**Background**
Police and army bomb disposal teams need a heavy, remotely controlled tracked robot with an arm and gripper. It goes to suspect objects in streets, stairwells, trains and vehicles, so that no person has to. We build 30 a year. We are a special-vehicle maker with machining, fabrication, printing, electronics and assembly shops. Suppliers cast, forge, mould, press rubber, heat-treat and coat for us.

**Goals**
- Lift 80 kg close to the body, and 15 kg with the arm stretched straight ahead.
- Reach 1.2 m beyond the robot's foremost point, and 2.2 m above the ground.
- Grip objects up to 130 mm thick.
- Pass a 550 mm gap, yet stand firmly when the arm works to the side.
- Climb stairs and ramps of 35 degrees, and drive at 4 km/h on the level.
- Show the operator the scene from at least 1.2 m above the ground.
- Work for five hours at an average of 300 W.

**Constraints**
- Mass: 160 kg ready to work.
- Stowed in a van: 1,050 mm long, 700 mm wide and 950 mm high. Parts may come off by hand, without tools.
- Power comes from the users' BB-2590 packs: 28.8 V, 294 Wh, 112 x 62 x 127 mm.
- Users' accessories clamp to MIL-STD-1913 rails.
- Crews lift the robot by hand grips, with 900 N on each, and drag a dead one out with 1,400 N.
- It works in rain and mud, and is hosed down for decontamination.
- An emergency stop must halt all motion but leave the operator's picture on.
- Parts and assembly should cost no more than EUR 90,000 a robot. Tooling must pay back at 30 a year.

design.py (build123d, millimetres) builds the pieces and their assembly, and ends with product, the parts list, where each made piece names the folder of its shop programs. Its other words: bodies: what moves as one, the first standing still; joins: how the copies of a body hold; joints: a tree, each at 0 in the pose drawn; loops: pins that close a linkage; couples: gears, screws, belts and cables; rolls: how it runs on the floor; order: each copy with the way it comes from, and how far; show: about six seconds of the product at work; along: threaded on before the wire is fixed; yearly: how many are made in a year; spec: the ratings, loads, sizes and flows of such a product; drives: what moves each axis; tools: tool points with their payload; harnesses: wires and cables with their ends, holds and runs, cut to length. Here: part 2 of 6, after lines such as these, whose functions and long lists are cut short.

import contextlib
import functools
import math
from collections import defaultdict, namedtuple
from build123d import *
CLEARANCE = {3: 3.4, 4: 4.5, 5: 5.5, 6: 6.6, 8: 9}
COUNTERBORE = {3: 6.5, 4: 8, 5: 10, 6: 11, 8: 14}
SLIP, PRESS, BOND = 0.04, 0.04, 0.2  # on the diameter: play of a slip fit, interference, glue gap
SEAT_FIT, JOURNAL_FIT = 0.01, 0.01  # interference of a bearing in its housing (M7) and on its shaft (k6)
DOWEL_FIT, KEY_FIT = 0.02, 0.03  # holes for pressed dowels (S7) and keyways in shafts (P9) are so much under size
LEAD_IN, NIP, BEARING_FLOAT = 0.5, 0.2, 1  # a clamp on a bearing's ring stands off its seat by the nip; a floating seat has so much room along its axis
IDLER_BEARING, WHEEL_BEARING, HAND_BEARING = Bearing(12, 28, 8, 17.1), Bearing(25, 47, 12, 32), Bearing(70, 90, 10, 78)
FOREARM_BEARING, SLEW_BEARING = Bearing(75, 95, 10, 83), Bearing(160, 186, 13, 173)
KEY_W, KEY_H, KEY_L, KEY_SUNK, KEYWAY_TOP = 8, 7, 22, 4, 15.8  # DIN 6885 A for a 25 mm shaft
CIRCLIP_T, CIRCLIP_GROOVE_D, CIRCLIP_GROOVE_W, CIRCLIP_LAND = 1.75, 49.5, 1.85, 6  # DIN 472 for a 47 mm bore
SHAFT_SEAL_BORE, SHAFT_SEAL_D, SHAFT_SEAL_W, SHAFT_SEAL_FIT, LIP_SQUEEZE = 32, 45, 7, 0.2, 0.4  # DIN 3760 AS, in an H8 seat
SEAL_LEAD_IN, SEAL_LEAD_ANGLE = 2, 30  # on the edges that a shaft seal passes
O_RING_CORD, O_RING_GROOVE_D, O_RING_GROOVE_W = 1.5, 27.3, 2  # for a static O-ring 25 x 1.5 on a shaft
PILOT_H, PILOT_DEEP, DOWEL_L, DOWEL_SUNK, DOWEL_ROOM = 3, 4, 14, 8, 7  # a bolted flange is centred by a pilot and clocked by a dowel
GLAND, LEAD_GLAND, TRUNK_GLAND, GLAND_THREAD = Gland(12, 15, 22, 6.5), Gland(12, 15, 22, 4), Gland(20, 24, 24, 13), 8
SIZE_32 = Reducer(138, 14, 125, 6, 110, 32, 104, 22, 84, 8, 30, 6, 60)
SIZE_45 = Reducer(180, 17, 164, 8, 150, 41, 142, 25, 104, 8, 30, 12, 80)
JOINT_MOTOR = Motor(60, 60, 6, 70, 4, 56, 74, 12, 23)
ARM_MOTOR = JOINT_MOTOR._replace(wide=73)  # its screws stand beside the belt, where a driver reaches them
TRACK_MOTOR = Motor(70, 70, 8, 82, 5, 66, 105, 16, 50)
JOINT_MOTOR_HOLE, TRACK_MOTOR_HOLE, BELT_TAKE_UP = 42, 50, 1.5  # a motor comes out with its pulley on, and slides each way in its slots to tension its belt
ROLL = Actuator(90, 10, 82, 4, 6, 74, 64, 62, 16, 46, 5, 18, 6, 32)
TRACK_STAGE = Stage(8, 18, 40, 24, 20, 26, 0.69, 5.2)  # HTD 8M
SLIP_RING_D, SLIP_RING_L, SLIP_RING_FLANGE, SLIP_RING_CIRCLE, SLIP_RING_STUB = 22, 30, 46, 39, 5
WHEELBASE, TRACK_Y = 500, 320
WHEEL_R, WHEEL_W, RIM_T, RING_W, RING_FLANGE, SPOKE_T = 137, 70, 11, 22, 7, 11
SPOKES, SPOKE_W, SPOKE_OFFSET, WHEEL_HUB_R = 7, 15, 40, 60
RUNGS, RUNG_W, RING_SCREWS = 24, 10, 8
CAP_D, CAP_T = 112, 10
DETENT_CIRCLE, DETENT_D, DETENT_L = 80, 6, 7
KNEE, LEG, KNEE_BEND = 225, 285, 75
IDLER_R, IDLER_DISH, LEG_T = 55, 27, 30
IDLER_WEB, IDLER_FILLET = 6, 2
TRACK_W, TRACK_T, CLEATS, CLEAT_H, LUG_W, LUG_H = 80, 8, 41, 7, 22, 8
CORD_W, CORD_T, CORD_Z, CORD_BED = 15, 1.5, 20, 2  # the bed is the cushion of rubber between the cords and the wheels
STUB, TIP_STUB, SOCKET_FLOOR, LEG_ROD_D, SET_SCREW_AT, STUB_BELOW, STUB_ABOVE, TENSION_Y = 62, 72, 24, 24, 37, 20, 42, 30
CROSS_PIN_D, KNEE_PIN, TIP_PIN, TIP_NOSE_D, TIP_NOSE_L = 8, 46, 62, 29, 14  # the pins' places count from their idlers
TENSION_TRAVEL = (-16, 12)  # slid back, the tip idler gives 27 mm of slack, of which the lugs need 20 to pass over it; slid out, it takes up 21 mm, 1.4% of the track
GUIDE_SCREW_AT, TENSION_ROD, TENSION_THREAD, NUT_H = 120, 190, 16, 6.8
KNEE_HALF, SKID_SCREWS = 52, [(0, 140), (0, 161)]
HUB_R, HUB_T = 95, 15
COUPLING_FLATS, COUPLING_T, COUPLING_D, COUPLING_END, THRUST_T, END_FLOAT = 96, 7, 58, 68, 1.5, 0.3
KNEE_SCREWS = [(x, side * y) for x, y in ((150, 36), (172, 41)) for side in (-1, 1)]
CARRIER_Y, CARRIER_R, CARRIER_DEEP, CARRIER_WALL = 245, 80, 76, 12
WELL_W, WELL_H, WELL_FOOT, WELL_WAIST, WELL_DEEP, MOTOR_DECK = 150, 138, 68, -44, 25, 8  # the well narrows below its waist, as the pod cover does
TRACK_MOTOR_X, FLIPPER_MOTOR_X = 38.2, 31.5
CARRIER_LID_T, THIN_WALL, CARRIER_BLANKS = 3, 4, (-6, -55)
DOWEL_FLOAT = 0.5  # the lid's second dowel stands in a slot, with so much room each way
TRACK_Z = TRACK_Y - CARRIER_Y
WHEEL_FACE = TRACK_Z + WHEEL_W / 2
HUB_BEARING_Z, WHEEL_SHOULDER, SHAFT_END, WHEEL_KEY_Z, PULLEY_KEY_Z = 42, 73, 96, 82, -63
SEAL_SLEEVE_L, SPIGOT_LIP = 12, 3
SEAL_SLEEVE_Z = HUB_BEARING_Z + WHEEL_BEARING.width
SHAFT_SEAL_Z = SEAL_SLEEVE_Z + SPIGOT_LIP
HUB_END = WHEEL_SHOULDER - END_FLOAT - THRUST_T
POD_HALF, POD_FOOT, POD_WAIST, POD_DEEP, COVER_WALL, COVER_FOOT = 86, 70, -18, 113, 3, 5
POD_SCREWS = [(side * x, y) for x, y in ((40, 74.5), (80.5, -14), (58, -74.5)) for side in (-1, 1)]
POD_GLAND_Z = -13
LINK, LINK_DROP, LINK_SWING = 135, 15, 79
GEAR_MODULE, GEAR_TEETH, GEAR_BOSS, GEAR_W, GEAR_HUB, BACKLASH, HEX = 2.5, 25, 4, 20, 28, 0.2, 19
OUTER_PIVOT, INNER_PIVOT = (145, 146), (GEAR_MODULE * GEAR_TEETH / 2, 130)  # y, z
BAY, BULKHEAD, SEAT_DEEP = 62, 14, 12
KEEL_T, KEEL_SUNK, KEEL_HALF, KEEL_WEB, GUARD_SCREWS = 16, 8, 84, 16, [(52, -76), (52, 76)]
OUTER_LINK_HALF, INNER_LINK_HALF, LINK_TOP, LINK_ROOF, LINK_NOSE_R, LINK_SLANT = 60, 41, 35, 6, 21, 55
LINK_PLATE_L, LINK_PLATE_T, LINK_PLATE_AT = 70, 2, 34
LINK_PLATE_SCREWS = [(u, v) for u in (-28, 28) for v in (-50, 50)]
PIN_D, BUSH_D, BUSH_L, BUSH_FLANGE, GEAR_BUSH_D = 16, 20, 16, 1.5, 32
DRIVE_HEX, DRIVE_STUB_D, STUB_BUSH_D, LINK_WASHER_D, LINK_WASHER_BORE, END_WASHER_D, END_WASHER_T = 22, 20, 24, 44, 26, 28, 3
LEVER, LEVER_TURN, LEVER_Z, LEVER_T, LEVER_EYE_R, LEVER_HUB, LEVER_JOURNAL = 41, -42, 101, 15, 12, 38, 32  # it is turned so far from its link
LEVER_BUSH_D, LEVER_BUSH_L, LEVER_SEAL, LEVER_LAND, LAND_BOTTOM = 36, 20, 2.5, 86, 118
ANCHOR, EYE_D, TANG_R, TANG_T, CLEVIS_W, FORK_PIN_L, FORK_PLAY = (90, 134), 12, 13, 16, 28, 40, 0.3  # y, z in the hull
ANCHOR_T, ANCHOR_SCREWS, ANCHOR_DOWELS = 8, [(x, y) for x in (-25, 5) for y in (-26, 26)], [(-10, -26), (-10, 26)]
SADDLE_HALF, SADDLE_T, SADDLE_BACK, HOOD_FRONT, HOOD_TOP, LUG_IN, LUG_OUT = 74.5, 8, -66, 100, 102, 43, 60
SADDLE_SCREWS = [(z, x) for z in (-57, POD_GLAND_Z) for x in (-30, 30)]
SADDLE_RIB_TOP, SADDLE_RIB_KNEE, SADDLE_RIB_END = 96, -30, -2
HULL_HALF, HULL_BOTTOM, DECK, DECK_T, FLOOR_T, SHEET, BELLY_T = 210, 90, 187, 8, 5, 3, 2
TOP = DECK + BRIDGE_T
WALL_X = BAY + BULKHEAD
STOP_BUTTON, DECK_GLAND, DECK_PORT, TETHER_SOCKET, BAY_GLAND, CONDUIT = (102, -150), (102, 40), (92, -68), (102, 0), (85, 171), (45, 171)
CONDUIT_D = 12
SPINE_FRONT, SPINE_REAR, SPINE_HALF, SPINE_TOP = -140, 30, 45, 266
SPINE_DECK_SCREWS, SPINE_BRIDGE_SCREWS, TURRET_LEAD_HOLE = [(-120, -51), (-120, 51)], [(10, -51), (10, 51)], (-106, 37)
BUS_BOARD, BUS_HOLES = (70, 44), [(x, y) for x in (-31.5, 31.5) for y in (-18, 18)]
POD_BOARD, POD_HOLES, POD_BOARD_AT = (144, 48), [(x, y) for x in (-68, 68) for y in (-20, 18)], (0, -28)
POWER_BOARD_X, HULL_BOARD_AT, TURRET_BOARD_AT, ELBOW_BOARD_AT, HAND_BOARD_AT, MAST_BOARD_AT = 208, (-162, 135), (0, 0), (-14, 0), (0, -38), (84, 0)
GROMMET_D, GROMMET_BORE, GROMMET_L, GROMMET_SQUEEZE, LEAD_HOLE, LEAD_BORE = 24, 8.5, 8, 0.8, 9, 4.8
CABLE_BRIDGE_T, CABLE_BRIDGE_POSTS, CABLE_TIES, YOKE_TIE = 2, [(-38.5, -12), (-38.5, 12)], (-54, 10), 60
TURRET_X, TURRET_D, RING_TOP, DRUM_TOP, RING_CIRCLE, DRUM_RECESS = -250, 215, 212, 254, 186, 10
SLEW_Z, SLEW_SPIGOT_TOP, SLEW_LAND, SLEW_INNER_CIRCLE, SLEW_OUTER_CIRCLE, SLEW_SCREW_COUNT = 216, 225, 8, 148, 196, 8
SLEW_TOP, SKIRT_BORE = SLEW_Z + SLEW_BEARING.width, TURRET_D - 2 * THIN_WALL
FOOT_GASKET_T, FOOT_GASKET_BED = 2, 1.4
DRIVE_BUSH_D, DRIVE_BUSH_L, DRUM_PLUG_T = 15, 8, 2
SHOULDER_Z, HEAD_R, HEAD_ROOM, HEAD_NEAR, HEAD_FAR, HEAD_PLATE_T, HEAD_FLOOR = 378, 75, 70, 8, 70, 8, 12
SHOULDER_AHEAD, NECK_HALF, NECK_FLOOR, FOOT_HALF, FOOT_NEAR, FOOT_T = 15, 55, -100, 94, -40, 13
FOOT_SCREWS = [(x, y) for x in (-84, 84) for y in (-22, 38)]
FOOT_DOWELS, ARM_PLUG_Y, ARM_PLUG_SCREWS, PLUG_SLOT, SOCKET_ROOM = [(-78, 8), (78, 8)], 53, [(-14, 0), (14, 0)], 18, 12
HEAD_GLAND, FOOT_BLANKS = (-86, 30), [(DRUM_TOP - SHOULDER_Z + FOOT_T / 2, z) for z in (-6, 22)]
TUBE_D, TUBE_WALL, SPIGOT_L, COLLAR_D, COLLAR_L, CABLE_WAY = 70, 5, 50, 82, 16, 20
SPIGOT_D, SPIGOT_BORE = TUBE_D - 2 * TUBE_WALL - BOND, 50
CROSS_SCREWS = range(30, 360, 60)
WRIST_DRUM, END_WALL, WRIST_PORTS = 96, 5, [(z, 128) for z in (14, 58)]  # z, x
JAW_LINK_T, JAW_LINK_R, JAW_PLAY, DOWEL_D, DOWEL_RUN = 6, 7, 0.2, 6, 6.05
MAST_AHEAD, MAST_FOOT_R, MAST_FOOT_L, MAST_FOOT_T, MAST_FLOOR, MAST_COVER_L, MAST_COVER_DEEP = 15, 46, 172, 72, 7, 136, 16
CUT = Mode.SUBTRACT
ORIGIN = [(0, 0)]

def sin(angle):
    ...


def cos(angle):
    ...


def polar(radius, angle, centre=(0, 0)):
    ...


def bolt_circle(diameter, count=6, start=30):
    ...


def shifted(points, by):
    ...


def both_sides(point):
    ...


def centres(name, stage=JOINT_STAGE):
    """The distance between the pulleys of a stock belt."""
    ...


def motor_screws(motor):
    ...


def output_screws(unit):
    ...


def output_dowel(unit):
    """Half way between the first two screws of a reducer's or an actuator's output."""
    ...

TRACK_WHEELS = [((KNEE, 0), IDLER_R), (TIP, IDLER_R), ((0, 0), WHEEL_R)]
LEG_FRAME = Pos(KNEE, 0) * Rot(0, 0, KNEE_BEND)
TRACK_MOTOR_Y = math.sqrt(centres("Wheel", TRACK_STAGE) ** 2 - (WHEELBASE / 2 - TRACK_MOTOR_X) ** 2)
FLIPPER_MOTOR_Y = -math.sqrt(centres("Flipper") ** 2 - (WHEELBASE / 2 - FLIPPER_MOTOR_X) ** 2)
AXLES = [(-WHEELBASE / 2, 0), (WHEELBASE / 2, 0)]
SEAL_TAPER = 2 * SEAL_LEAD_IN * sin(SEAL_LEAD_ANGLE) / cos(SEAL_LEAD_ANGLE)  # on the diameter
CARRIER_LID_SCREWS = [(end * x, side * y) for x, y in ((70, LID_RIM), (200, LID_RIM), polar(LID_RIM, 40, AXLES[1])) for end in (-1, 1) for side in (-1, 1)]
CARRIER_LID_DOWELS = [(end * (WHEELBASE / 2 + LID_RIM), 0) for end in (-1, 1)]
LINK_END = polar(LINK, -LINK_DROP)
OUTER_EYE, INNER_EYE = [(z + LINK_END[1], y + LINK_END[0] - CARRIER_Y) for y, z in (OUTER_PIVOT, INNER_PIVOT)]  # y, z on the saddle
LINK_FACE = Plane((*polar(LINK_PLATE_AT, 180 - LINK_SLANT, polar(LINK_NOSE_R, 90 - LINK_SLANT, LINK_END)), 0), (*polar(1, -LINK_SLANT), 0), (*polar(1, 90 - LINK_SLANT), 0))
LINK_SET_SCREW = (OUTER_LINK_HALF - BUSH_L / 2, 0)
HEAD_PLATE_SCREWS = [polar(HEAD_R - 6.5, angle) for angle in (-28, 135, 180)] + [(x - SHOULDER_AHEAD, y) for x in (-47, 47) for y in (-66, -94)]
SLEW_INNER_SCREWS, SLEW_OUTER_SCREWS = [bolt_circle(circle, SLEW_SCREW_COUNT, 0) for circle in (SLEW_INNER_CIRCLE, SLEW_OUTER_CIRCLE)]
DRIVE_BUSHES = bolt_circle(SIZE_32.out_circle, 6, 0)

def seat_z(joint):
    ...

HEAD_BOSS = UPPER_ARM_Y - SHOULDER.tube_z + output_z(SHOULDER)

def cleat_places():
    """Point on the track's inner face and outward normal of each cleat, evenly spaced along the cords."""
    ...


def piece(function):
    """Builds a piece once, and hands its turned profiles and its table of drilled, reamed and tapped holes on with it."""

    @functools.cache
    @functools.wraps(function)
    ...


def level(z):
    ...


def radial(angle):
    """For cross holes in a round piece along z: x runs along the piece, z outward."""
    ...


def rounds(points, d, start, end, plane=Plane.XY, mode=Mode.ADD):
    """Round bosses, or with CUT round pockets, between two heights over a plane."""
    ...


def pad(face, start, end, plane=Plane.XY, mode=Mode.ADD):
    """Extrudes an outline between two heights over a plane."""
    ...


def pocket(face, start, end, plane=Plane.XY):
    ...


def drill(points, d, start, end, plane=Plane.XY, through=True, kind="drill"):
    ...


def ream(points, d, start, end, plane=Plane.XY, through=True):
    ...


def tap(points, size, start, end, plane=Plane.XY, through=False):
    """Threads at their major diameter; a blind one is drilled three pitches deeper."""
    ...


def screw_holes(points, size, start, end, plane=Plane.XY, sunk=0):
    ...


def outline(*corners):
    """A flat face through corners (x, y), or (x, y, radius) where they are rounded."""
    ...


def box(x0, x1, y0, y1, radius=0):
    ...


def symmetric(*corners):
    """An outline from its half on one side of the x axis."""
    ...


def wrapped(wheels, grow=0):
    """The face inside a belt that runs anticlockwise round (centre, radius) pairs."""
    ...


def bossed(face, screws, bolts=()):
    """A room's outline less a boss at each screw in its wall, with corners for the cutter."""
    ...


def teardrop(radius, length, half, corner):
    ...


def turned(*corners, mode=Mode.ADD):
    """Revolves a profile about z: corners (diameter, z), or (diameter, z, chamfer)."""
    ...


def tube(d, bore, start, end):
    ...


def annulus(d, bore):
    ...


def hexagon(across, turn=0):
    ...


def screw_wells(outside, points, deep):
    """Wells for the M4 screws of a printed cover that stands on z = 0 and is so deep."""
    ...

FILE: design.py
@piece
def make_spine_cover():
    """The hood over the turret's motor."""
    ridge, tail = -66, 222
    with BuildPart() as cover:
        pad(outline((SPINE_FRONT, DECK), (SPINE_REAR, DECK), (SPINE_REAR, tail, 8), (ridge, SPINE_TOP, 20), (SPINE_FRONT, SPINE_TOP, 6)), -SPINE_HALF, SPINE_HALF, Plane.XZ)
        chamfer([edge for edge in cover.edges() if abs(edge.center().Y) > 1 and edge.center().Z > DECK + 1], 2)
        front, rear = SPINE_FRONT + COVER_WALL, SPINE_REAR - COVER_WALL
        pocket(outline((front, DECK), (rear, DECK), (rear, tail - 2, 5), (ridge, SPINE_TOP - COVER_WALL, 17), (front, SPINE_TOP - COVER_WALL, 3)), COVER_WALL - SPINE_HALF, SPINE_HALF - COVER_WALL, Plane.XZ)
        pocket(box(-WALL_X, SPINE_REAR, -SPINE_HALF, SPINE_HALF), DECK, TOP)
        rounds([(TURRET_X, 0)], TURRET_D + 7, DECK, SPINE_TOP, mode=CUT)
        for screws, foot in ((SPINE_DECK_SCREWS, DECK), (SPINE_BRIDGE_SCREWS, TOP)):
            for x, y in screws:
                pad(box(x - 7, x + 7, y - 8, y + 8, 2), foot, foot + 5)
            screw_holes(screws, 4, foot + 5, foot)
    return cover.part


@piece
def make_conduit():
    with BuildPart() as conduit:
        tube(CONDUIT_D, CONDUIT_D - 2, -WALL_X, WALL_X)
    return conduit.part


# ================================================================ width mechanism
def outer_link(driven):
    """x outward from its pivot in the hull, y up, as it lies at full width."""
    heel, half_nose = -26, (LINK_SLANT - LINK_DROP) / 2
    nose = polar(LINK_NOSE_R / sin(half_nose), -LINK_DROP - half_nose, LINK_END)
    brow = polar((LINK_TOP - nose[1]) / sin(LINK_SLANT), 180 - LINK_SLANT, nose)
    sole = polar((nose[0] - heel) / cos(LINK_DROP), 180 - LINK_DROP, nose)
    cheek = OUTER_LINK_HALF - BUSH_L
    with BuildPart() as link:
        pad(outline((*sole, 20), (*nose, LINK_NOSE_R), (*brow, 2), (heel, LINK_TOP, 24)), -OUTER_LINK_HALF, OUTER_LINK_HALF)
        pocket(box(-cheek, cheek, heel - 20, 104, 11), nose[1], LINK_TOP - LINK_ROOF, Plane.ZX)  # the pod's cable runs in here
        pocket(box(-cheek, cheek, 60, LINK_END[0] + 12, 11), nose[1], LINK_END[1] + 12, Plane.ZX)
        pocket(box(LINK_ROOF - OUTER_LINK_HALF, OUTER_LINK_HALF - LINK_ROOF, 20, 92, 11), nose[1], LINK_TOP - LINK_ROOF, Plane.ZX)
        ream([LINK_END], BUSH_D, OUTER_LINK_HALF, -OUTER_LINK_HALF)
        if driven:
            drill(ORIGIN, DRIVE_HEX, OUTER_LINK_HALF, -OUTER_LINK_HALF)
            pocket(hexagon(DRIVE_HEX + SLIP, -LINK_DROP), -OUTER_LINK_HALF, OUTER_LINK_HALF)
            tap([LINK_SET_SCREW], 6, LINK_NOSE_R, DRIVE_HEX / 2, radial(-90 - LINK_DROP), True)
        else:
            ream(ORIGIN, BUSH_D, OUTER_LINK_HALF, -OUTER_LINK_HALF)
        tap(LINK_PLATE_SCREWS, 4, 0, -7.5, LINK_FACE)
    return link.part


@piece
def make_outer_link():
    """On the right, it swings on bushes."""
    return outer_link(False)


@piece
def make_driven_link():
    """On the left, the width drive's hexagon shaft turns it."""
    return outer_link(True)


@piece
def make_link_plate():
    with BuildPart() as plate:
        with BuildSketch():
            RectangleRounded(LINK_PLATE_L, 2 * OUTER_LINK_HALF, 4)
        extrude(amount=LINK_PLATE_T)
        screw_holes(LINK_PLATE_SCREWS, 4, LINK_PLATE_T, 0)
    return plate.part


@piece
def make_inner_link():
    hub, eye = 20, 14
    with BuildPart() as link:
        pad(wrapped([((0, 0), hub), ((LINK, 0), eye)]), -INNER_LINK_HALF, INNER_LINK_HALF)
        drill(ORIGIN, HEX, INNER_LINK_HALF, -INNER_LINK_HALF)
        pocket(hexagon(HEX + SLIP), -INNER_LINK_HALF, INNER_LINK_HALF)
        for side in (-1, 1):
            pocket(wrapped([((38, 0), 13.5), ((108, 0), 10.5)]), side * 4, side * INNER_LINK_HALF)
        ream([(LINK, 0)], BUSH_D, INNER_LINK_HALF, -INNER_LINK_HALF)
        tap(ORIGIN, 6, hub + 0.2, HEX / 2, Plane.ZX, True)
    return link.part


def gear_outline(module, teeth, backlash):
    """Involute teeth of 20 degrees, one of them on +x."""
    pitch = module * teeth / 2
    base, root, tip = pitch * cos(20), pitch - 1.25 * module, pitch + module

    def half_tooth(radius):
        involute = [math.tan(a) - a for a in (math.radians(20), math.acos(min(base / radius, 1)))]
        return math.degrees((math.pi * module / 2 - backlash) / (2 * pitch) + involute[0] - involute[1])

    radii, edges = [base + (tip - base) * (k / 5) ** 1.5 for k in range(6)], []
    for k in range(teeth):
        middle, following = 360 * k / teeth, 360 * (k + 1) / teeth
        for side in (-1, 1):
            edges.append(Edge.make_line(*[polar(r, middle + side * half_tooth(base)) for r in (root, base)]))
            edges.append(Edge.make_spline([Vector(polar(r, middle + side * half_tooth(r))) for r in radii]))
        edges.append(Edge.make_three_point_arc(*[polar(tip, middle + side * half_tooth(tip)) for side in (-1, 0, 1)]))
        edges.append(Edge.make_three_point_arc(*[polar(root, a) for a in (middle + half_tooth(base), (middle + following) / 2, following - half_tooth(base))]))
    return Face(Wire(edges))


@piece
def make_width_gear():
    end, boss = BAY + SEAT_DEEP - 1 - INNER_LINK_HALF, GEAR_HUB + 4
    with BuildPart() as gear:
        pad(gear_outline(GEAR_MODULE, GEAR_TEETH, BACKLASH), GEAR_BOSS, GEAR_W)
        turned((0, 0), (boss, 0), (boss, GEAR_W + 0.8), (GEAR_HUB - SLIP, GEAR_W + 0.8), (GEAR_HUB - SLIP, end, LEAD_IN), (0, end))
        pocket(hexagon(HEX + SLIP), 0, end)
    return gear.part


@piece
def make_width_drive_shaft():
    """From its stub in the rear hull through the driven link to the lever."""
    stub, shoulder, end = 1 - BAY - SEAT_DEEP, 1 - BAY, LEVER_Z + LEVER_T / 2
    with BuildPart() as shaft:
        turned((0, stub), (DRIVE_STUB_D - SLIP, stub, 1), (DRIVE_STUB_D - SLIP, shoulder), (0, shoulder))
        pad(hexagon(DRIVE_HEX), shoulder, end)
        tap(ORIGIN, 8, end, end - 16)
    return shaft.part


@piece
def make_width_lever():
    """Its journal runs in the front hull's wall, in a bush and an O-ring; x lies along the driven link."""
    back, front, shoulder, eye = LEVER_Z - LEVER_T / 2, LEVER_Z + LEVER_T / 2, LEVER_LAND + THRUST_T, polar(LEVER, LEVER_TURN)
    with BuildPart() as lever:
        pad(wrapped([((0, 0), LEVER_HUB / 2 + 1), (eye, LEVER_EYE_R)]), back, front)
        turned((0, BAY), (LEVER_JOURNAL - SLIP, BAY, LEAD_IN), (LEVER_JOURNAL - SLIP, shoulder), (LEVER_HUB, shoulder), (LEVER_HUB, back), (0, back))
        drill(ORIGIN, DRIVE_HEX, front, BAY)
        pocket(hexagon(DRIVE_HEX + SLIP), BAY, front)
        ream([eye], EYE_D - DOWEL_FIT, front, back)
    return lever.part


@piece
def make_width_anchor():
    """A fork on the front hull's rear wall, for the actuator's eye; x along the actuator."""
    rear, front, middle, top = -34, 14, LEVER_Z - WALL_X, FORK_PIN_L + 1
    with BuildPart() as anchor:
        pad(box(rear, front, -35, 35, 5), 0, ANCHOR_T)
        pad(box(rear, front, -15, 15), 0, top)
        pocket(box(middle - TANG_T / 2 - FORK_PLAY, middle + TANG_T / 2 + FORK_PLAY, -TANG_R - 5, 2 * front, 4.2), -15, 15, Plane.ZX)
        ream(ORIGIN, EYE_D - DOWEL_FIT, top, 0)
        screw_holes(ANCHOR_SCREWS, 8, ANCHOR_T, 0)
        ream(ANCHOR_DOWELS, DOWEL_RUN, ANCHOR_T, 0)
    return anchor.part


@piece
def make_width_shaft():
    with BuildPart() as shaft:
        pad(hexagon(HEX), 1 - BAY - SEAT_DEEP, BAY + SEAT_DEEP - 1)
    return shaft.part


@piece
def make_gear_guard():
    """On the keel, it slides up round a pair of width gears, and keeps fingers and stones out of them."""
    (y, z), wall, slot = INNER_PIVOT, 2.5, GEAR_HUB / 2 + 3.5
    room, start, top = y + GEAR_MODULE + 1.5, INNER_LINK_HALF + 1, CONDUIT[1] - CONDUIT_D / 2 - 1
    with BuildPart() as guard:
        pad(box(-y - room - wall, y + room + wall, HULL_BOTTOM, top), start, BAY - 0.4, Plane.YZ)
        pad(box(start, BAY - 0.4, 2 - KEEL_HALF, KEEL_HALF - 2, 4), HULL_BOTTOM, HULL_BOTTOM + COVER_WALL)
        pocket(box(-y - room, y + room, HULL_BOTTOM + COVER_WALL, top), start + 2, BAY, Plane.YZ)
        for side in (-1, 1):
            pocket(wrapped([((side * y, z), slot), ((side * y, top), slot)]), start, BAY, Plane.YZ)
        drill([(GUARD_SCREWS[0][0], 0)], 5, HULL_BOTTOM + COVER_WALL, HULL_BOTTOM)  # a drain
        screw_holes(GUARD_SCREWS, 4, HULL_BOTTOM + COVER_WALL, HULL_BOTTOM)
    return guard.part


def link_pin(half, land):
    """A pin whose last stretch is pressed into its eye."""
    with BuildPart() as pin:
        turned((0, -half), (PIN_D - SLIP, -half, 1), (PIN_D - SLIP, half - land - LEAD_IN), (PIN_D + PRESS, half - land), (PIN_D + PRESS, half, LEAD_IN), (0, half))
    return pin.part


@piece
def make_long_pin():
    return link_pin(BAY + SEAT_DEEP - 0.5, SEAT_DEEP - 0.5)


@piece
def make_short_pin():
    return link_pin(LUG_OUT, LUG_OUT - LUG_IN)


@piece
def make_saddle():
    """On top of a carrier: lugs for the inner link, cheeks for the outer one, and the hood over the pod."""
    base, lug, cheek = CARRIER_R + SADDLE_T, 15, 22
    (inner_y, inner_z), (outer_y, outer_z) = INNER_EYE, OUTER_EYE
    back, above = inner_z - lug, outer_y + cheek
    with BuildPart() as saddle:
        pad(outline((CARRIER_R, back, 14), (inner_y + lug, back, 14), (inner_y + lug, inner_z + 8, 14), (base, -52, 12), (base, -28, 12),
                    (above, outer_z - 9, 20), (above, outer_z + 9, 20), (HOOD_TOP, outer_z + 44, 12), (HOOD_TOP, HOOD_FRONT, 14), (CARRIER_R, HOOD_FRONT)), -SADDLE_HALF, SADDLE_HALF, Plane.YZ)
        pad(outline((base, inner_z), (inner_y + lug, inner_z), (inner_y + lug, inner_z + 12, 14), (SADDLE_RIB_TOP, SADDLE_RIB_KNEE, 12), (SADDLE_RIB_TOP, SADDLE_RIB_END), (base, SADDLE_RIB_END)),
            -LUG_OUT, LUG_OUT, Plane.YZ)  # each lug runs on as a rib under the outer link, and joins its cheek
        pocket(box(SADDLE_RIB_KNEE + 5, outer_z, -BAY, BAY), SADDLE_RIB_TOP, above, Plane.ZX)
        pocket(box(SADDLE_RIB_END, outer_z + 36, -BAY, BAY, 6.5), base, above, Plane.ZX)
        pocket(box(back, SADDLE_RIB_END, -LUG_IN, LUG_IN), base, above, Plane.ZX)
        for x0, x1 in ((-LUG_IN, LUG_IN), (LUG_OUT, WALL_X + 20), (-WALL_X - 20, -LUG_OUT)):
            pocket(box(back - 20, -40, x0, x1), base, above, Plane.ZX)
            pocket(box(back - 20, SADDLE_BACK, x0, x1, 6.5), CARRIER_R, base, Plane.ZX)
        pocket(box(outer_z + 41, HOOD_FRONT - 12, THIN_WALL - SADDLE_HALF, SADDLE_HALF - THIN_WALL, 6.5), CARRIER_R, HOOD_TOP - THIN_WALL, Plane.ZX)
        ream([OUTER_EYE], PIN_D, SADDLE_HALF, -SADDLE_HALF, Plane.YZ)
        ream([INNER_EYE], PIN_D, LUG_OUT, -LUG_OUT, Plane.YZ)
        screw_holes(SADDLE_SCREWS, 8, base, CARRIER_R, Plane.ZX)
        tap([(POD_GLAND_Z, 0)], TRUNK_GLAND.thread, base, CARRIER_R, Plane.ZX, True)
    return saddle.part

# ================================================================ carriers
@piece
def make_carrier():
    """A belt case with a flipper's reducer at each end and four motors in a well between them."""
    room, inside, deck = CARRIER_R - CARRIER_WALL, CARRIER_R - THIN_WALL, -WELL_DEEP - MOTOR_DECK
    near, waist, far = POD_HALF + 2, 175, WHEELBASE / 2 + inside
    with BuildPart() as carrier:
        with BuildSketch():
            SlotCenterToCenter(WHEELBASE, 2 * CARRIER_R)
        extrude(amount=-CARRIER_DEEP)
        land = [(56, inside, 11), (44, room), (-44, room), (-56, inside, 11)]
        pocket(bossed(outline((-waist, -inside, 11), (waist, -inside, 11), (waist, inside, 11), *land, (-waist, inside, 11)), CARRIER_LID_SCREWS), -CARRIER_DEEP, deck)
        for end in (-1, 1):
            pocket(bossed(symmetric((end * near, inside, 11), (end * far, inside, inside)), CARRIER_LID_SCREWS + CARRIER_LID_DOWELS), -CARRIER_DEEP, -CARRIER_WALL)
            pocket(box(end * near, end * waist, -inside, inside, 11), deck, -THIN_WALL)
        flank = [(WELL_FOOT, -WELL_H / 2), (WELL_W / 2, WELL_WAIST), (WELL_W / 2, WELL_H / 2)]
        pocket(outline(*[(side * x, y, 8.5) for side in (1, -1) for x, y in flank[::side]]), -WELL_DEEP, 0)
        rounds(AXLES, SIZE_32.body, -CARRIER_WALL, 0, mode=CUT)
        tap([p for axle in AXLES for p in shifted(bolt_circle(SIZE_32.circle), axle)], SIZE_32.screw, 0, -CARRIER_WALL, through=True)
        for motor, hole, x, y in ((TRACK_MOTOR, TRACK_MOTOR_HOLE, TRACK_MOTOR_X, TRACK_MOTOR_Y), (JOINT_MOTOR, JOINT_MOTOR_HOLE, FLIPPER_MOTOR_X, FLIPPER_MOTOR_Y)):
            rounds([(-x, y), (x, y)], hole, deck, -WELL_DEEP, mode=CUT)
            tap([p for end in (-1, 1) for p in shifted(motor_screws(motor), (end * x, y))], motor.screw, -WELL_DEEP, deck, through=True)
        tap(POD_SCREWS, 4, 0, -9)
        tap(CARRIER_LID_SCREWS, 4, -CARRIER_DEEP, 10 - CARRIER_DEEP)
        ream(CARRIER_LID_DOWELS, DOWEL_D - DOWEL_FIT, -CARRIER_DEEP, DOWEL_L - CARRIER_LID_T + 1 - CARRIER_DEEP, through=False)
        tap(shifted(POD_HOLES, POD_BOARD_AT), 3, -WELL_DEEP, deck, through=True)
        tap(SADDLE_SCREWS, 8, CARRIER_R, room, Plane.ZX, True)
        drill([(POD_GLAND_Z, 0)], 18, CARRIER_R, WELL_H / 2, Plane.ZX)
        for angle in (0, 180):  # threads for accessories: one blind in the outer wall, one through the end
            for z, deep, through in zip(CARRIER_BLANKS, (9, 13), (False, True)):
                tap([(z, 0)], 5, WHEELBASE / 2 + CARRIER_R, WHEELBASE / 2 + CARRIER_R - deep, radial(angle), through)
    return carrier.part


@piece
def make_carrier_lid():
    """z = 0 lies on the carrier; each boss holds the inner bearing of a wheel shaft, which floats in it."""
    seat, (fixed, (x, y)) = WHEEL_BEARING.width + BEARING_FLOAT, CARRIER_LID_DOWELS
    with BuildPart() as lid:
        with BuildSketch():
            SlotCenterToCenter(WHEELBASE, 2 * CARRIER_R)
        extrude(amount=-CARRIER_LID_T)
        with BuildSketch():
            SlotCenterToCenter(WHEELBASE, WHEEL_BEARING.d + 13)
        extrude(amount=-seat - 4)
        with BuildSketch():
            SlotOverall(WHEELBASE - 60, 48)
        extrude(amount=-seat, mode=CUT)
        rounds(AXLES, WHEEL_BEARING.d, -seat, 0, mode=CUT)  # H7: the lid slides off, and the bearings stay on their shafts
        rounds(AXLES, WHEEL_BEARING.d - 7, -seat - 1, 0, mode=CUT)
        screw_holes(CARRIER_LID_SCREWS, 4, 0, -CARRIER_LID_T)
        ream([fixed], DOWEL_RUN, 0, -CARRIER_LID_T)
        pocket(wrapped([((x + end * DOWEL_FLOAT, y), DOWEL_RUN / 2) for end in (-1, 1)]), 0, -CARRIER_LID_T)
    return lid.part


def pod_body(inset):
    top, half, foot, face, bevel = CARRIER_R - 0.3 - inset, POD_HALF - inset, POD_FOOT - inset, POD_DEEP - inset, 21 - inset / 2
    with BuildPart(mode=Mode.PRIVATE) as pod:
        pad(outline((-foot, -top), (foot, -top), (half, POD_WAIST), (half, top), (-half, top), (-half, POD_WAIST)), 0, face)
        chamfer(pod.edges().filter_by(Axis.X).group_by(Axis.Z)[-1], bevel)
        fillet([edge for edge in pod.edges() if edge.center().Z > 1], 4 - inset)
    return pod.part


@piece
def make_pod_cover():
    outside = pod_body(0)
    with BuildPart() as cover:
        add(outside)
        add(pod_body(COVER_WALL), mode=CUT)
        screw_wells(outside, POD_SCREWS, POD_DEEP)
    return cover.part


# ================================================================ flippers
def coupling_outline(play=0):
    """A hexagon with one blunt corner, so that a flipper goes on in one position only."""
    return outline(*[(*polar((COUPLING_FLATS - play) / 2 / cos(30), angle), 36 if angle == 210 else 12) for angle in range(30, 360, 60)])


@piece
def make_flipper_spigot():
    """On a reducer's output: it carries the flipper, locates the wheel shaft's outer bearing between a lip and a circlip, and holds the shaft seal in its mouth."""
    back, seat = SIZE_32.top, HUB_BEARING_Z + WHEEL_BEARING.width
    with BuildPart() as spigot:
        pad(coupling_outline(BOND), back, back + COUPLING_T)
        rounds(ORIGIN, COUPLING_D - 2 * SLIP, back, COUPLING_END)
        rounds(ORIGIN, SIZE_32.pilot - SLIP, back - PILOT_H, back)
        for d, end in ((WHEEL_BEARING.d + 1, HUB_BEARING_Z - CIRCLIP_LAND), (WHEEL_BEARING.d - SEAT_FIT, seat), (WHEEL_BEARING.d - 7, COUPLING_END)):
            rounds(ORIGIN, d, back - PILOT_H, end, mode=CUT)
        rounds(ORIGIN, CIRCLIP_GROOVE_D, HUB_BEARING_Z - CIRCLIP_GROOVE_W, HUB_BEARING_Z, mode=CUT)
        turned((0, SHAFT_SEAL_Z), (SHAFT_SEAL_D, SHAFT_SEAL_Z), (SHAFT_SEAL_D, COUPLING_END - SEAL_LEAD_IN), (SHAFT_SEAL_D + SEAL_TAPER, COUPLING_END), (0, COUPLING_END), mode=CUT)
        screw_holes(output_screws(SIZE_32), 8, back, back + COUPLING_T)
        ream(output_dowel(SIZE_32), DOWEL_RUN, back, back + COUPLING_T)
    return spigot.part


@piece
def make_flipper_hub():
    """In the carrier's z; x toward the knee. It slides onto its spigot, and the wheel's hand nut keeps it there."""
    back, front = SIZE_32.top, SIZE_32.top + HUB_T
    with BuildPart() as hub:
        pad(wrapped([((0, 0), HUB_R), ((KNEE, 0), IDLER_R - 12)]), back, front)
        rounds(ORIGIN, COUPLING_D + 10, front, HUB_END)
        pocket(coupling_outline(), back, back + COUPLING_T)
        rounds(ORIGIN, COUPLING_D, back, COUPLING_END + END_FLOAT, mode=CUT)
        rounds(ORIGIN, 32, back, HUB_END, mode=CUT)
        rounds([(KNEE, 0)], 40, back, front, mode=CUT)
        for side in (-1, 1):
            pocket(outline((40, side * 110), (85, side * 52, 30), (KNEE, side * 52), (KNEE, side * 110)), back, front)
        with BuildSketch(level(front)):  # pockets between three ribs
            Circle(HUB_R - THIN_WALL)
            Circle(59, mode=CUT)
            add(symmetric((0, 12), (HUB_R, 2 * HUB_R)), mode=CUT)
            with PolarLocations(75, 3, start_angle=120, angular_range=180):
                Rectangle(50, THIN_WALL, mode=CUT)
            offset(amount=-6.5, kind=Kind.INTERSECTION)
            offset(amount=6.5)
        extrude(amount=THIN_WALL - HUB_T, mode=CUT)
        pocket(box(135, KNEE, -24, 24, 20), back + THIN_WALL, front)
        pocket(box(190, 2 * KNEE, -HUB_R, HUB_R), back + THIN_WALL, front)
        drill(bolt_circle(SIZE_32.out_circle), COUNTERBORE[8], back + COUPLING_T, front)
        screw_holes(KNEE_SCREWS, 8, back, front)
    return hub.part


def rod_socket(frame, mouth, pin):
    """At an idler: a bearing seat on each side, and along x the leg rod's socket with its cross pin."""
    axle = [tuple(frame.position)[:2]]
    rounds(axle, IDLER_BEARING.d - 4, -LEG_T / 2, LEG_T / 2, mode=CUT)
    for side in (-1, 1):
        rounds(axle, IDLER_BEARING.d - SEAT_FIT, side * (LEG_T / 2 - IDLER_BEARING.width), side * LEG_T / 2, mode=CUT)
    ream(ORIGIN, LEG_ROD_D, mouth, SOCKET_FLOOR, Plane(frame * Plane.YZ.location), False)
    ream([(pin, 0)], CROSS_PIN_D - DOWEL_FIT, LEG_T / 2, -LEG_T / 2, Plane(frame))


@piece
def make_flipper_knee():
    """About the wheel's axle, z = 0 in the middle of the track; it serves either hand."""
    half, wide, end = TRACK_Z - SIZE_32.top - HUB_T, KNEE_HALF, 190

    def on_leg(x, y, *radius):
        return (*polar(y, KNEE_BEND + 90, polar(x, KNEE_BEND, (KNEE, 0))), *radius)

    with BuildPart() as knee:
        for side in (-1, 1):
            pad(box(120, end, side * 26, side * wide), -half, half)
        rounds([(KNEE, 0)], 2 * IDLER_R + 6, -half, half, mode=CUT)
        pad(outline((120, -wide), (end, -wide), on_leg(-20, -STUB_BELOW, 20), on_leg(STUB, -STUB_BELOW), on_leg(STUB, STUB_ABOVE), (150, wide, 20), (120, wide)), -LEG_T / 2, LEG_T / 2)
        rounds(ORIGIN, 2 * WHEEL_R + 8, -half, half, mode=CUT)
        pocket(box(152, 200, -19, 17, 12), -half, half)
        rod_socket(LEG_FRAME, STUB, KNEE_PIN)
        tap([(0, SET_SCREW_AT)], 6, -STUB_BELOW, 1 - LEG_ROD_D / 2, Plane(LEG_FRAME * Plane.ZX.location), True)
        tap(SKID_SCREWS, 4, -wide, 11 - wide, Plane.ZX)
        drill([(TENSION_Y, 0)], 8.5, STUB, STUB - 42, Plane(LEG_FRAME * Plane.YZ.location), False)
        for side in (-1, 1):
            tap(KNEE_SCREWS, 8, side * half, side * (half - 18))
    return knee.part


@piece
def make_tip_block():
    """x from the tip idler back toward the knee."""
    with BuildPart() as block:
        pad(outline((-20, -STUB_BELOW, 19), (TIP_STUB, -STUB_BELOW), (TIP_STUB, STUB_ABOVE), (25, STUB_ABOVE, 10), (-20, 14, 19)), -LEG_T / 2, LEG_T / 2)
        rounds(ORIGIN, TIP_NOSE_D, TIP_STUB, TIP_STUB + TIP_NOSE_L, Plane.YZ)  # it keeps 33 mm of the rod in the socket at the end of the take-up
        rod_socket(Location(), TIP_STUB + TIP_NOSE_L, TIP_PIN)
        tap([(TENSION_Y, 0)], 8, TIP_STUB, TIP_STUB - TENSION_THREAD - 2, Plane.YZ)
    return block.part


@piece
def make_leg_rod():
    """Along z from the knee; it stops short in the tip block, which slides back to free the track and whose pin runs in the slot."""
    start, end = SOCKET_FLOOR + 1, LEG - SOCKET_FLOOR + TENSION_TRAVEL[0] - 1
    with BuildPart() as rod:
        turned((0, start), (LEG_ROD_D - SLIP, start, 1), (LEG_ROD_D - SLIP, end, 1), (0, end))
        tap([(GUIDE_SCREW_AT, 0)], 4, LEG_ROD_D / 2, 1, radial(90))
        drill([(KNEE_PIN, 0)], CROSS_PIN_D + 0.1, LEG_ROD_D / 2, -LEG_ROD_D / 2, radial(90))
        pocket(wrapped([((LEG - TIP_PIN + z, 0), (CROSS_PIN_D + 0.1) / 2) for z in TENSION_TRAVEL]), -LEG_ROD_D, LEG_ROD_D, radial(90))
    return rod.part


@piece
def make_track_guide():
    """A ribbed sleeve on the leg rod, with a skid that backs the track between the idlers."""
    sleeve, ribs, sole, half = 40, (96, 144, 192), 0.5 - IDLER_R, WHEEL_W / 2
    start, end = STUB + 0.5, LEG - TIP_STUB + TENSION_TRAVEL[0] - 1
    with BuildPart() as guide:
        pad(outline((24, sole), (LEG - 34, sole), (LEG - 80, -28, 10), (70, -28, 10)), -half, half)
        pocket(box(0, LEG, sole, -36), -half + 12, half - 12)
        pocket(box(0, start, sole, 0), -LEG_T / 2 - 1, LEG_T / 2 + 1)
        rounds(ORIGIN, sleeve, start, end, Plane.YZ)
        pad(box(75, end, -30, 0), -4, 4)
        for x in ribs:
            pad(symmetric((-30, 27), (10, 26, 20), (TENSION_Y + 10, 10, 8)), x - 3, x + 3, Plane.YZ)
        rounds([(TENSION_Y, 0)], 16, ribs[0], ribs[-1], Plane.YZ)
        drill(ORIGIN, LEG_ROD_D + 0.4, start, end, Plane.YZ)
        drill(ORIGIN, TIP_NOSE_D + 1, end, end - TIP_NOSE_L, Plane.YZ, False)
        drill([(TENSION_Y, 0)], 9, start, end, Plane.YZ)
        screw_holes([(GUIDE_SCREW_AT, 0)], 4, sleeve / 2, 0, sunk=5)
    return guide.part


@piece
def make_knee_skid():
    """A wedge that backs the track between wheel and knee idler."""
    half, wall = WHEEL_W / 2, THIN_WALL
    with BuildPart() as skid:
        with BuildSketch() as wedge:
            add(wrapped([TRACK_WHEELS[-1], TRACK_WHEELS[0]], -0.5))
            add(box(100, 200, -WHEEL_R, -KNEE_HALF), mode=Mode.INTERSECT)
            Circle(WHEEL_R + 4, mode=CUT)
            with Locations((KNEE, 0)):
                Circle(IDLER_R + 5, mode=CUT)
        extrude(wedge.sketch, half, both=True)
        pocket(box(0, KNEE, -WHEEL_R, -KNEE_HALF - wall), 12 - half, half - 12)  # the lugs' way
        screw_holes(SKID_SCREWS, 4, -KNEE_HALF - wall, -KNEE_HALF, Plane.ZX)
    return skid.part


@piece
def make_idler():
    inner, outer, d, web = LEG_T / 2, WHEEL_W / 2, 2 * IDLER_R, IDLER_DISH - IDLER_WEB
    hub, step, rim = 11, 33, IDLER_R - 3.5
    with BuildPart() as idler:
        turned((IDLER_BEARING.bore, inner), (16.5, inner), (16.5, inner + 1), (d, inner + 1, 2), (d, outer, 3), (84, outer), (78, outer - 4),
               (62, outer - 4), (54, IDLER_DISH), (IDLER_BEARING.bore, IDLER_DISH))
        hollow = outline((hub, inner), (hub, web, IDLER_FILLET), (step, web), (step, IDLER_DISH, IDLER_FILLET), (rim, IDLER_DISH, IDLER_FILLET), (rim, inner))
        revolve(Plane.XZ * hollow, Axis.Z, mode=CUT)
        drill(bolt_circle(38), 7, IDLER_DISH, web)
    return idler.part


@piece
def make_idler_axle():
    shoulder, end, seat = LEG_T / 2 - IDLER_BEARING.width, IDLER_DISH - 0.5, IDLER_BEARING.bore + JOURNAL_FIT
    with BuildPart() as axle:
        turned((0, -end), (seat, -end, LEAD_IN), (seat, -shoulder), (15, -shoulder), (15, shoulder), (seat, shoulder), (seat, end, LEAD_IN), (0, end))
        for side in (-1, 1):
            tap(ORIGIN, 6, side * end, side * (end - 16))
    return axle.part


@piece
def make_drive_wheel():
    """Spokes, outer ring and the rungs that take the track's lugs."""
    inside, nose, rung_end = WHEEL_R - RIM_T, SEAL_SLEEVE_Z + SEAL_SLEEVE_L, WHEEL_FACE - WHEEL_W + RING_W
    with BuildPart() as wheel:
        turned((0, nose), (31, nose), (31, WHEEL_SHOULDER), (46, WHEEL_SHOULDER), (46, WHEEL_FACE - SPOKE_T), (2 * inside, WHEEL_FACE - SPOKE_T),
               (2 * inside, rung_end), (2 * WHEEL_R, rung_end), (2 * WHEEL_R, WHEEL_FACE), (0, WHEEL_FACE))
        with BuildSketch(level(WHEEL_FACE)):
            Circle(inside - 2)
            Circle(WHEEL_HUB_R, mode=CUT)
            with PolarLocations(0, SPOKES, start_angle=-25):
                add(box(0, WHEEL_R, -SPOKE_OFFSET - SPOKE_W / 2, -SPOKE_OFFSET + SPOKE_W / 2), mode=CUT)
            offset(amount=-12, kind=Kind.INTERSECTION)
            offset(amount=12)
        extrude(amount=-SPOKE_T, mode=CUT)
        with BuildSketch(level(rung_end)):
            Circle(WHEEL_R + 1)
            Circle(inside - 1, mode=CUT)
            with PolarLocations(WHEEL_R - RIM_T / 2, RUNGS):
                Rectangle(2 * RIM_T, RUNG_W, mode=CUT)
        extrude(amount=WHEEL_W - 2 * RING_W, mode=CUT)
        with BuildSketch(level(rung_end)):  # the rim is hollow between the rungs
            Circle(WHEEL_R - THIN_WALL)
            Circle(inside - 25, mode=CUT)
            with PolarLocations(WHEEL_R - RIM_T / 2, RUNGS):
                Rectangle(2 * RIM_T, RUNG_W, mode=CUT)
            offset(amount=-6.5)
            offset(amount=6.5)
        extrude(amount=WHEEL_FACE - SPOKE_T - rung_end, mode=CUT)
        drill(bolt_circle(2 * WHEEL_R - RIM_T, RUNGS, 0), 5, WHEEL_FACE, WHEEL_FACE - 16, through=False)
        turned((46, WHEEL_FACE - SPOKE_T), (2 * WHEEL_HUB_R - 12, WHEEL_FACE - SPOKE_T), (2 * WHEEL_HUB_R - 12, WHEEL_FACE - DETENT_L), (46, WHEEL_FACE - DETENT_L), mode=CUT)
        ream([(DETENT_CIRCLE / 2, 0)], DETENT_D + 0.05, WHEEL_FACE, WHEEL_FACE - DETENT_L)
        ream(ORIGIN, WHEEL_BEARING.bore, nose, WHEEL_FACE)
        rounds(ORIGIN, 34, SHAFT_END + 2, WHEEL_FACE, mode=CUT)
        pocket(box(0, KEYWAY_TOP, -KEY_W / 2, KEY_W / 2), nose, WHEEL_FACE)
        tap(bolt_circle(2 * WHEEL_R - RIM_T, RING_SCREWS, 0), 4, rung_end, rung_end + 10)
    return wheel.part


@piece
def make_wheel_ring():
    bore, wall, flange = 2 * (WHEEL_R - RIM_T), 2 * (WHEEL_R - THIN_WALL), RING_W - RING_FLANGE
    with BuildPart() as ring:
        turned((wall, 0, LEAD_IN), (2 * WHEEL_R, 0, LEAD_IN), (2 * WHEEL_R, RING_W), (bore, RING_W), (bore, flange), (wall, flange))
        screw_holes(bolt_circle(2 * WHEEL_R - RIM_T, RING_SCREWS, 0), 4, 0, RING_W, sunk=flange + 1)
    return ring.part


@piece
def make_wheel_cap():
    """A hand nut with finger scallops behind its rim, and dimples for the wheel's detent. When it is off, wheel, flipper and track come away together."""
    boss = SHAFT_END + 3 - WHEEL_FACE
    with BuildPart() as cap:
        turned((0, boss), (30, boss, LEAD_IN), (30, 0), (CAP_D, 0), (CAP_D, CAP_T, 3), (0, CAP_T))
        rounds(bolt_circle(CAP_D + 6, 8), 26, 0, CAP_T - 4, mode=CUT)
        pocket(annulus(DETENT_CIRCLE - 10, 42), 0, CAP_T - 4)
        drill(bolt_circle(DETENT_CIRCLE, 24, 0), 4, 0, 2, through=False)
        tap(ORIGIN, 10, boss, boss + 12.5)
    return cap.part


def key_outline(z, width=KEY_W):
    return wrapped([((z + end * (KEY_L - KEY_W) / 2, 0), width / 2) for end in (-1, 1)])


@piece
def make_wheel_shaft():
    seat, start, shoulder = WHEEL_BEARING.bore, -CARRIER_DEEP - WHEEL_BEARING.width, -WELL_DEEP - TRACK_STAGE.start
    journal, wheel = seat + JOURNAL_FIT, HUB_BEARING_Z + WHEEL_BEARING.width
    with BuildPart() as shaft:
        turned((0, start), (journal, start, 1), (journal, shoulder), (28, shoulder), (28, HUB_BEARING_Z), (journal, HUB_BEARING_Z), (journal, wheel - 1),
               (seat - SLIP, wheel), (seat - SLIP, SHAFT_END, 1), (0, SHAFT_END))
        for z in (PULLEY_KEY_Z, WHEEL_KEY_Z):
            pocket(key_outline(z, KEY_W - KEY_FIT), seat / 2 - KEY_SUNK, seat, radial(0))
        tap(ORIGIN, 10, SHAFT_END, SHAFT_END - 20)
        drill(ORIGIN, 13, start, HUB_BEARING_Z - 10, through=False)
    return shaft.part


@piece
def make_seal_sleeve():
    """The shaft seal's hard, rustless land, alike at both ends. The wheel clamps it against the bearing; its O-ring seals it to the shaft, and keeps it there when the wheel is off."""
    bore, d, end, length = WHEEL_BEARING.bore, SHAFT_SEAL_BORE, SHAFT_SEAL_BORE - SEAL_TAPER, SEAL_SLEEVE_L
    with BuildPart() as sleeve:
        turned((bore, 0, LEAD_IN), (end, 0), (d, SEAL_LEAD_IN), (d, length - SEAL_LEAD_IN), (end, length), (bore, length, LEAD_IN))
        rounds(ORIGIN, O_RING_GROOVE_D, (length - O_RING_GROOVE_W) / 2, (length + O_RING_GROOVE_W) / 2, mode=CUT)
    return sleeve.part


def ply_outline(inner, outer):
    with BuildSketch(mode=Mode.PRIVATE) as band:
        add(wrapped(TRACK_WHEELS, outer))
        add(wrapped(TRACK_WHEELS, inner), mode=CUT)
    return band.sketch


@piece
def make_track():
    places = [Pos(*point) * Rot(0, 0, normal) for point, normal in cleat_places()]
    with BuildPart() as track:
        with BuildSketch():
            add(wrapped(TRACK_WHEELS, TRACK_T))
            with Locations(*places):
                add(symmetric((2, 13), (TRACK_T + CLEAT_H, 5, 2)))
            add(wrapped(TRACK_WHEELS), mode=CUT)
        extrude(amount=TRACK_W / 2, both=True)
        with BuildSketch():  # drive lugs
            with Locations(*places):
                add(symmetric((1, 9), (-LUG_H, 5)))
        extrude(amount=LUG_W / 2, both=True)
        for z in (-CORD_Z, CORD_Z):  # two aramid bands carry the pull; each is laid up on a cushion, which cures into one with the carcass and buries it
            pocket(ply_outline(0, CORD_BED + CORD_T), z - CORD_W / 2, z + CORD_W / 2)
    return track.part


# ================================================================ turret
@piece
def make_turret_ring():
    """The reducer's seat, and round it the spigot of the slewing bearing, which takes the arm's tilting moment."""
    bore, pilot, journal, room = SIZE_32.body, SIZE_32.body + 10 - 0.1, SLEW_BEARING.bore - SLIP, SIZE_32.flange + 2
    with BuildPart() as ring:
        turned((bore, DECK - 4), (pilot, DECK - 4, LEAD_IN), (pilot, DECK), (TURRET_D + 6, DECK), (TURRET_D + 6, DECK + 12, 2), (TURRET_D - 4, DECK + 12), (TURRET_D - 4, RING_TOP, 1),
               (SLEW_BEARING.bore + SLEW_LAND, RING_TOP), (SLEW_BEARING.bore + SLEW_LAND, SLEW_Z), (journal, SLEW_Z), (journal, SLEW_SPIGOT_TOP, LEAD_IN),
               (room, SLEW_SPIGOT_TOP, LEAD_IN), (room, RING_TOP), (bore, RING_TOP, LEAD_IN))
        with BuildSketch(level(DECK)):  # pockets between six ribs
            Circle(TURRET_D / 2 - 6)
            Circle(SIZE_32.flange / 2, mode=CUT)
            with PolarLocations(RING_CIRCLE / 2, 6, start_angle=30):
                Rectangle(70, 18, mode=CUT)
            offset(amount=-8.5, kind=Kind.INTERSECTION)
            offset(amount=8.5)
        extrude(amount=RING_TOP - DECK - THIN_WALL, mode=CUT)
        tap(bolt_circle(SIZE_32.circle), SIZE_32.screw, RING_TOP, RING_TOP - 13)
        tap(SLEW_INNER_SCREWS, 5, SLEW_SPIGOT_TOP, SLEW_SPIGOT_TOP - 11)
        tap(bolt_circle(RING_CIRCLE), 8, DECK, DECK + 15)
    return ring.part


@piece
def make_slew_housing():
    """Inside the drum's skirt: it draws the slewing bearing's outer ring up against the drum."""
    lip, pilot, bottom, top = SLEW_BEARING.d - SLEW_LAND, SKIRT_BORE - 0.1, RING_TOP + 1, SLEW_TOP - NIP
    with BuildPart() as housing:
        turned((lip, bottom), (pilot, bottom), (pilot, top, LEAD_IN), (SLEW_BEARING.d, top, LEAD_IN), (SLEW_BEARING.d, SLEW_Z), (lip, SLEW_Z))
        tap(SLEW_OUTER_SCREWS, 5, top, bottom, through=True)
    return housing.part


@piece
def make_slew_clamp():
    bore, pilot, lip, foot, top = SIZE_32.flange + 2, SLEW_BEARING.bore - 0.1, SLEW_BEARING.bore + SLEW_LAND, SLEW_SPIGOT_TOP + NIP, SLEW_TOP + THIN_WALL
    with BuildPart() as clamp:
        turned((bore, foot), (pilot, foot, LEAD_IN), (pilot, SLEW_TOP), (lip, SLEW_TOP), (lip, top, LEAD_IN), (bore - 4, top),
               (bore - 4, SLEW_SPIGOT_TOP + 2), (bore, SLEW_SPIGOT_TOP + 2))
        screw_holes(SLEW_INNER_SCREWS, 5, top, foot, sunk=5)
    return clamp.part


@piece
def make_drive_bush():
    """Six turn the drum, which is free to slide on them. Each finds its place in the drum's hole before its screw clamps it to the reducer's output."""
    d = DRIVE_BUSH_D - SLIP
    with BuildPart() as bush:
        turned((CLEARANCE[8], 0), (d, 0, 0.3), (d, DRIVE_BUSH_L, 0.3), (CLEARANCE[8], DRIVE_BUSH_L))
    return bush.part


def foot_gasket_outline():
    return box(-31, 31, -29, HEAD_FAR - 1, 12)


@piece
def make_foot_gasket():
    """Round the slip ring and the arm's plug."""
    with BuildPart() as gasket:
        pad(foot_gasket_outline(), 0, FOOT_GASKET_T)
        pocket(box(-25, 25, -24.5, ARM_PLUG_Y + 10.5, 6), 0, FOOT_GASKET_T)
    return gasket.part


@piece
def make_turret_drum():
    """It stands on the slewing bearing alone, clear of the reducer, whose bushes give it torque only."""
    skirt, web, floor, land = RING_TOP + 1, RING_TOP + SIZE_32.top + BEARING_FLOAT, DRUM_TOP - DRUM_RECESS, SLEW_BEARING.d - SLEW_LAND
    with BuildPart() as drum:
        turned((SLIP_RING_D + 1, web), (land, web), (land, SLEW_TOP), (SKIRT_BORE, SLEW_TOP), (SKIRT_BORE, skirt, 1), (TURRET_D, skirt, 1), (TURRET_D, DRUM_TOP, 1),
               (SLIP_RING_FLANGE + 2, DRUM_TOP, LEAD_IN), (SLIP_RING_FLANGE + 2, floor), (SLIP_RING_D + 1, floor))
        pocket(foot_gasket_outline(), DRUM_TOP - FOOT_GASKET_BED, DRUM_TOP)
        for ends in plug_slots():
            pocket(wrapped([(end, PLUG_SLOT / 2) for end in ends]), floor, DRUM_TOP)
        ream(DRIVE_BUSHES, DRIVE_BUSH_D, web, DRUM_TOP)
        screw_holes(SLEW_OUTER_SCREWS, 5, DRUM_TOP, SLEW_TOP, sunk=6)
        tap(FOOT_SCREWS, 8, DRUM_TOP, DRUM_TOP - 14)
        ream(FOOT_DOWELS, CROSS_PIN_D - DOWEL_FIT, DRUM_TOP, web)
        tap(bolt_circle(SLIP_RING_CIRCLE, 3) + shifted(ARM_PLUG_SCREWS, (0, ARM_PLUG_Y)), 3, floor, web, through=True)
        drill([polar(70, angle) for angle in (48, 132, 222, 254, 286, 318)], 32, web, DRUM_TOP - 5, through=False, kind="counterbore")  # to save weight
    return drum.part


def plug_slots():
    """On top of the drum: the way of the slip ring's leads, and the bed of the plug at their end."""
    return [[(0, 0), (0, ARM_PLUG_Y)], shifted(ARM_PLUG_SCREWS, (0, ARM_PLUG_Y))]


def head_outline(foot):
    """The turret head from the side, about the shoulder's axis."""
    sole = DRUM_TOP - SHOULDER_Z
    with BuildSketch() as side:
        Circle(HEAD_R)
        with Locations((-SHOULDER_AHEAD, 0)):
            add(box(-NECK_HALF, NECK_HALF, sole + FOOT_T, 0))
            if foot:
                add(box(-FOOT_HALF, FOOT_HALF, sole, sole + FOOT_T))
        fillet([v for v in side.vertices() if abs(abs(v.X + SHOULDER_AHEAD) - NECK_HALF) < 0.01], 11)
    return side.sketch


@piece
def make_turret_head():
    """x forward, y up, z along the shoulder's axis to the right. It stands on two dowels and a plug, and four torqued screws hold it."""
    sole, floor, neck_room = DRUM_TOP - SHOULDER_Z, HEAD_BOSS + HEAD_FLOOR, 38
    drum = Plane((-SHOULDER_AHEAD, sole, 0), (-1, 0, 0), (0, 1, 0))
    with BuildPart() as head:
        pad(head_outline(True), HEAD_NEAR, HEAD_FAR)
        rounds(ORIGIN, 2 * HEAD_R, HEAD_BOSS, HEAD_NEAR)
        rounds(ORIGIN, SIZE_45.pilot - SLIP, HEAD_BOSS - PILOT_H, HEAD_BOSS)
        pad(box(-FOOT_HALF, FOOT_HALF, FOOT_NEAR, HEAD_NEAR), 0, FOOT_T, drum)
        for side in (-1, 1):
            pocket(outline((side * FOOT_HALF, HEAD_FAR), (side * FOOT_HALF, HEAD_FAR - 20), (side * (FOOT_HALF - 16), HEAD_FAR)), 0, FOOT_T, drum)
        pocket(bossed(Face(Wire.make_circle(HEAD_ROOM)), HEAD_PLATE_SCREWS), floor, HEAD_FAR)
        pocket(box(-neck_room - SHOULDER_AHEAD, neck_room - SHOULDER_AHEAD, NECK_FLOOR, 0, 11), HEAD_NEAR + 5, HEAD_FAR)
        pocket(box(-24, 24, -12, ARM_PLUG_Y + 10, 7), 0, SOCKET_ROOM, drum)
        drill([(0, ARM_PLUG_Y)], CABLE_WAY, SOCKET_ROOM, NECK_FLOOR - sole, drum)
        tap(shifted(ARM_PLUG_SCREWS, (0, ARM_PLUG_Y)), 3, SOCKET_ROOM, NECK_FLOOR - sole, drum, True)
        drill(ORIGIN, GROMMET_D, HEAD_BOSS - PILOT_H, floor)
        screw_holes(output_screws(SIZE_45), 8, HEAD_BOSS, floor)
        ream(output_dowel(SIZE_45), DOWEL_RUN, HEAD_BOSS, floor)
        tap(shifted(BUS_HOLES, TURRET_BOARD_AT), 3, HEAD_BOSS - PILOT_H, floor, through=True)
        screw_holes(FOOT_SCREWS, 8, 0, FOOT_T, drum)
        ream(FOOT_DOWELS, CROSS_PIN_D + 0.1, 0, FOOT_T, drum)
        tap(HEAD_PLATE_SCREWS, 5, HEAD_FAR, HEAD_FAR - 11)
        tap([HEAD_GLAND], 12, NECK_HALF - SHOULDER_AHEAD, neck_room - SHOULDER_AHEAD - 2, Plane.YZ, True)
        tap(FOOT_BLANKS, 5, FOOT_HALF - SHOULDER_AHEAD, FOOT_HALF - SHOULDER_AHEAD - 9, Plane.YZ)
    return head.part

@piece
def make_head_plate():
    """Closes the turret head and carries the mast."""
    with BuildPart() as plate:
        pad(head_outline(False), 0, HEAD_PLATE_T)
        screw_holes(HEAD_PLATE_SCREWS, 5, HEAD_PLATE_T, 0, sunk=5)
        rounds([(MAST_AHEAD, 0)], ROLL.pilot - SLIP, HEAD_PLATE_T, HEAD_PLATE_T + PILOT_H)
        screw_holes(shifted(bolt_circle(ROLL.out_circle), (MAST_AHEAD, 0)), ROLL.out_screw, HEAD_PLATE_T, 0)
        ream([(MAST_AHEAD + x, -y) for x, y in output_dowel(ROLL)], DOWEL_RUN, HEAD_PLATE_T, 0)
    return plate.part


# ================================================================ arm
def cover_screws(joint):
    rim = joint.cover_r - 5
    end = (joint.cover_length - 8 - joint.cover_rim, joint.cover_half - 5.5)
    waist = ((end[0] + 0.15 * rim) / 2, (end[1] + rim) / 2 - 1.5)
    return [p for point in (polar(rim, 130), waist, end) for p in both_sides(point)]


def cover_plan(joint):
    return teardrop(joint.cover_r, joint.cover_length, joint.cover_half, 10 + joint.cover_rim)


def drive_seats(joint, top, bosses=()):
    """What a joint housing has inside: seats for reducer and motor, the wires' way, and the tube's spigot."""
    reducer, motor, end = joint.reducer, centres(joint.name), joint.length + SPIGOT_L
    along, across = ARM_MOTOR.square / 2 + BELT_TAKE_UP + 0.5, ARM_MOTOR.wide / 2 + 0.5
    floor, posts = joint.thick - THIN_WALL, shifted(motor_screws(ARM_MOTOR), (motor, 0))
    rounds([(0, joint.tube_z)], SPIGOT_D, joint.length, end, Plane.YZ)
    rounds([(0, joint.tube_z)], SPIGOT_BORE, joint.length + COLLAR_L, end, Plane.YZ, CUT)
    rounds(ORIGIN, reducer.flange + 1, seat_z(joint), top, mode=CUT)
    rounds(ORIGIN, reducer.body, 0, top, mode=CUT)
    with BuildSketch() as room:
        add(wrapped(cover_plan(joint), -END_WALL))
        Circle(reducer.flange / 2 + 3.5, mode=CUT)
    pocket(bossed(room.sketch, cover_screws(joint) + posts, bosses), 0, floor)
    pocket(box(motor - along, motor + along, -across, across, 6.5), 0, ARM_MOTOR.thick)
    drill([(0, joint.tube_z)], CABLE_WAY, joint.length + COLLAR_L, joint.cover_length - END_WALL, Plane.YZ)
    tap(bolt_circle(reducer.circle, reducer.count), reducer.screw, 0, seat_z(joint), through=True)
    tap(posts, ARM_MOTOR.screw, ARM_MOTOR.thick, ARM_MOTOR.thick + 12)
    tap(cover_screws(joint), 4, 0, 9)
    tap(shifted(CABLE_BRIDGE_POSTS, (motor, 0)), 3, 0, 7)
    spigot_threads(spigot_frame(joint))


def spigot_threads(frame):
    for angle in CROSS_SCREWS:
        tap([(COLLAR_L / 2, 0)], 5, SPIGOT_D / 2, SPIGOT_D / 2 - 11, Plane(frame * radial(angle).location))


def spigot_frame(joint):
    return Pos(joint.length, 0, joint.tube_z) * Plane.YZ.location
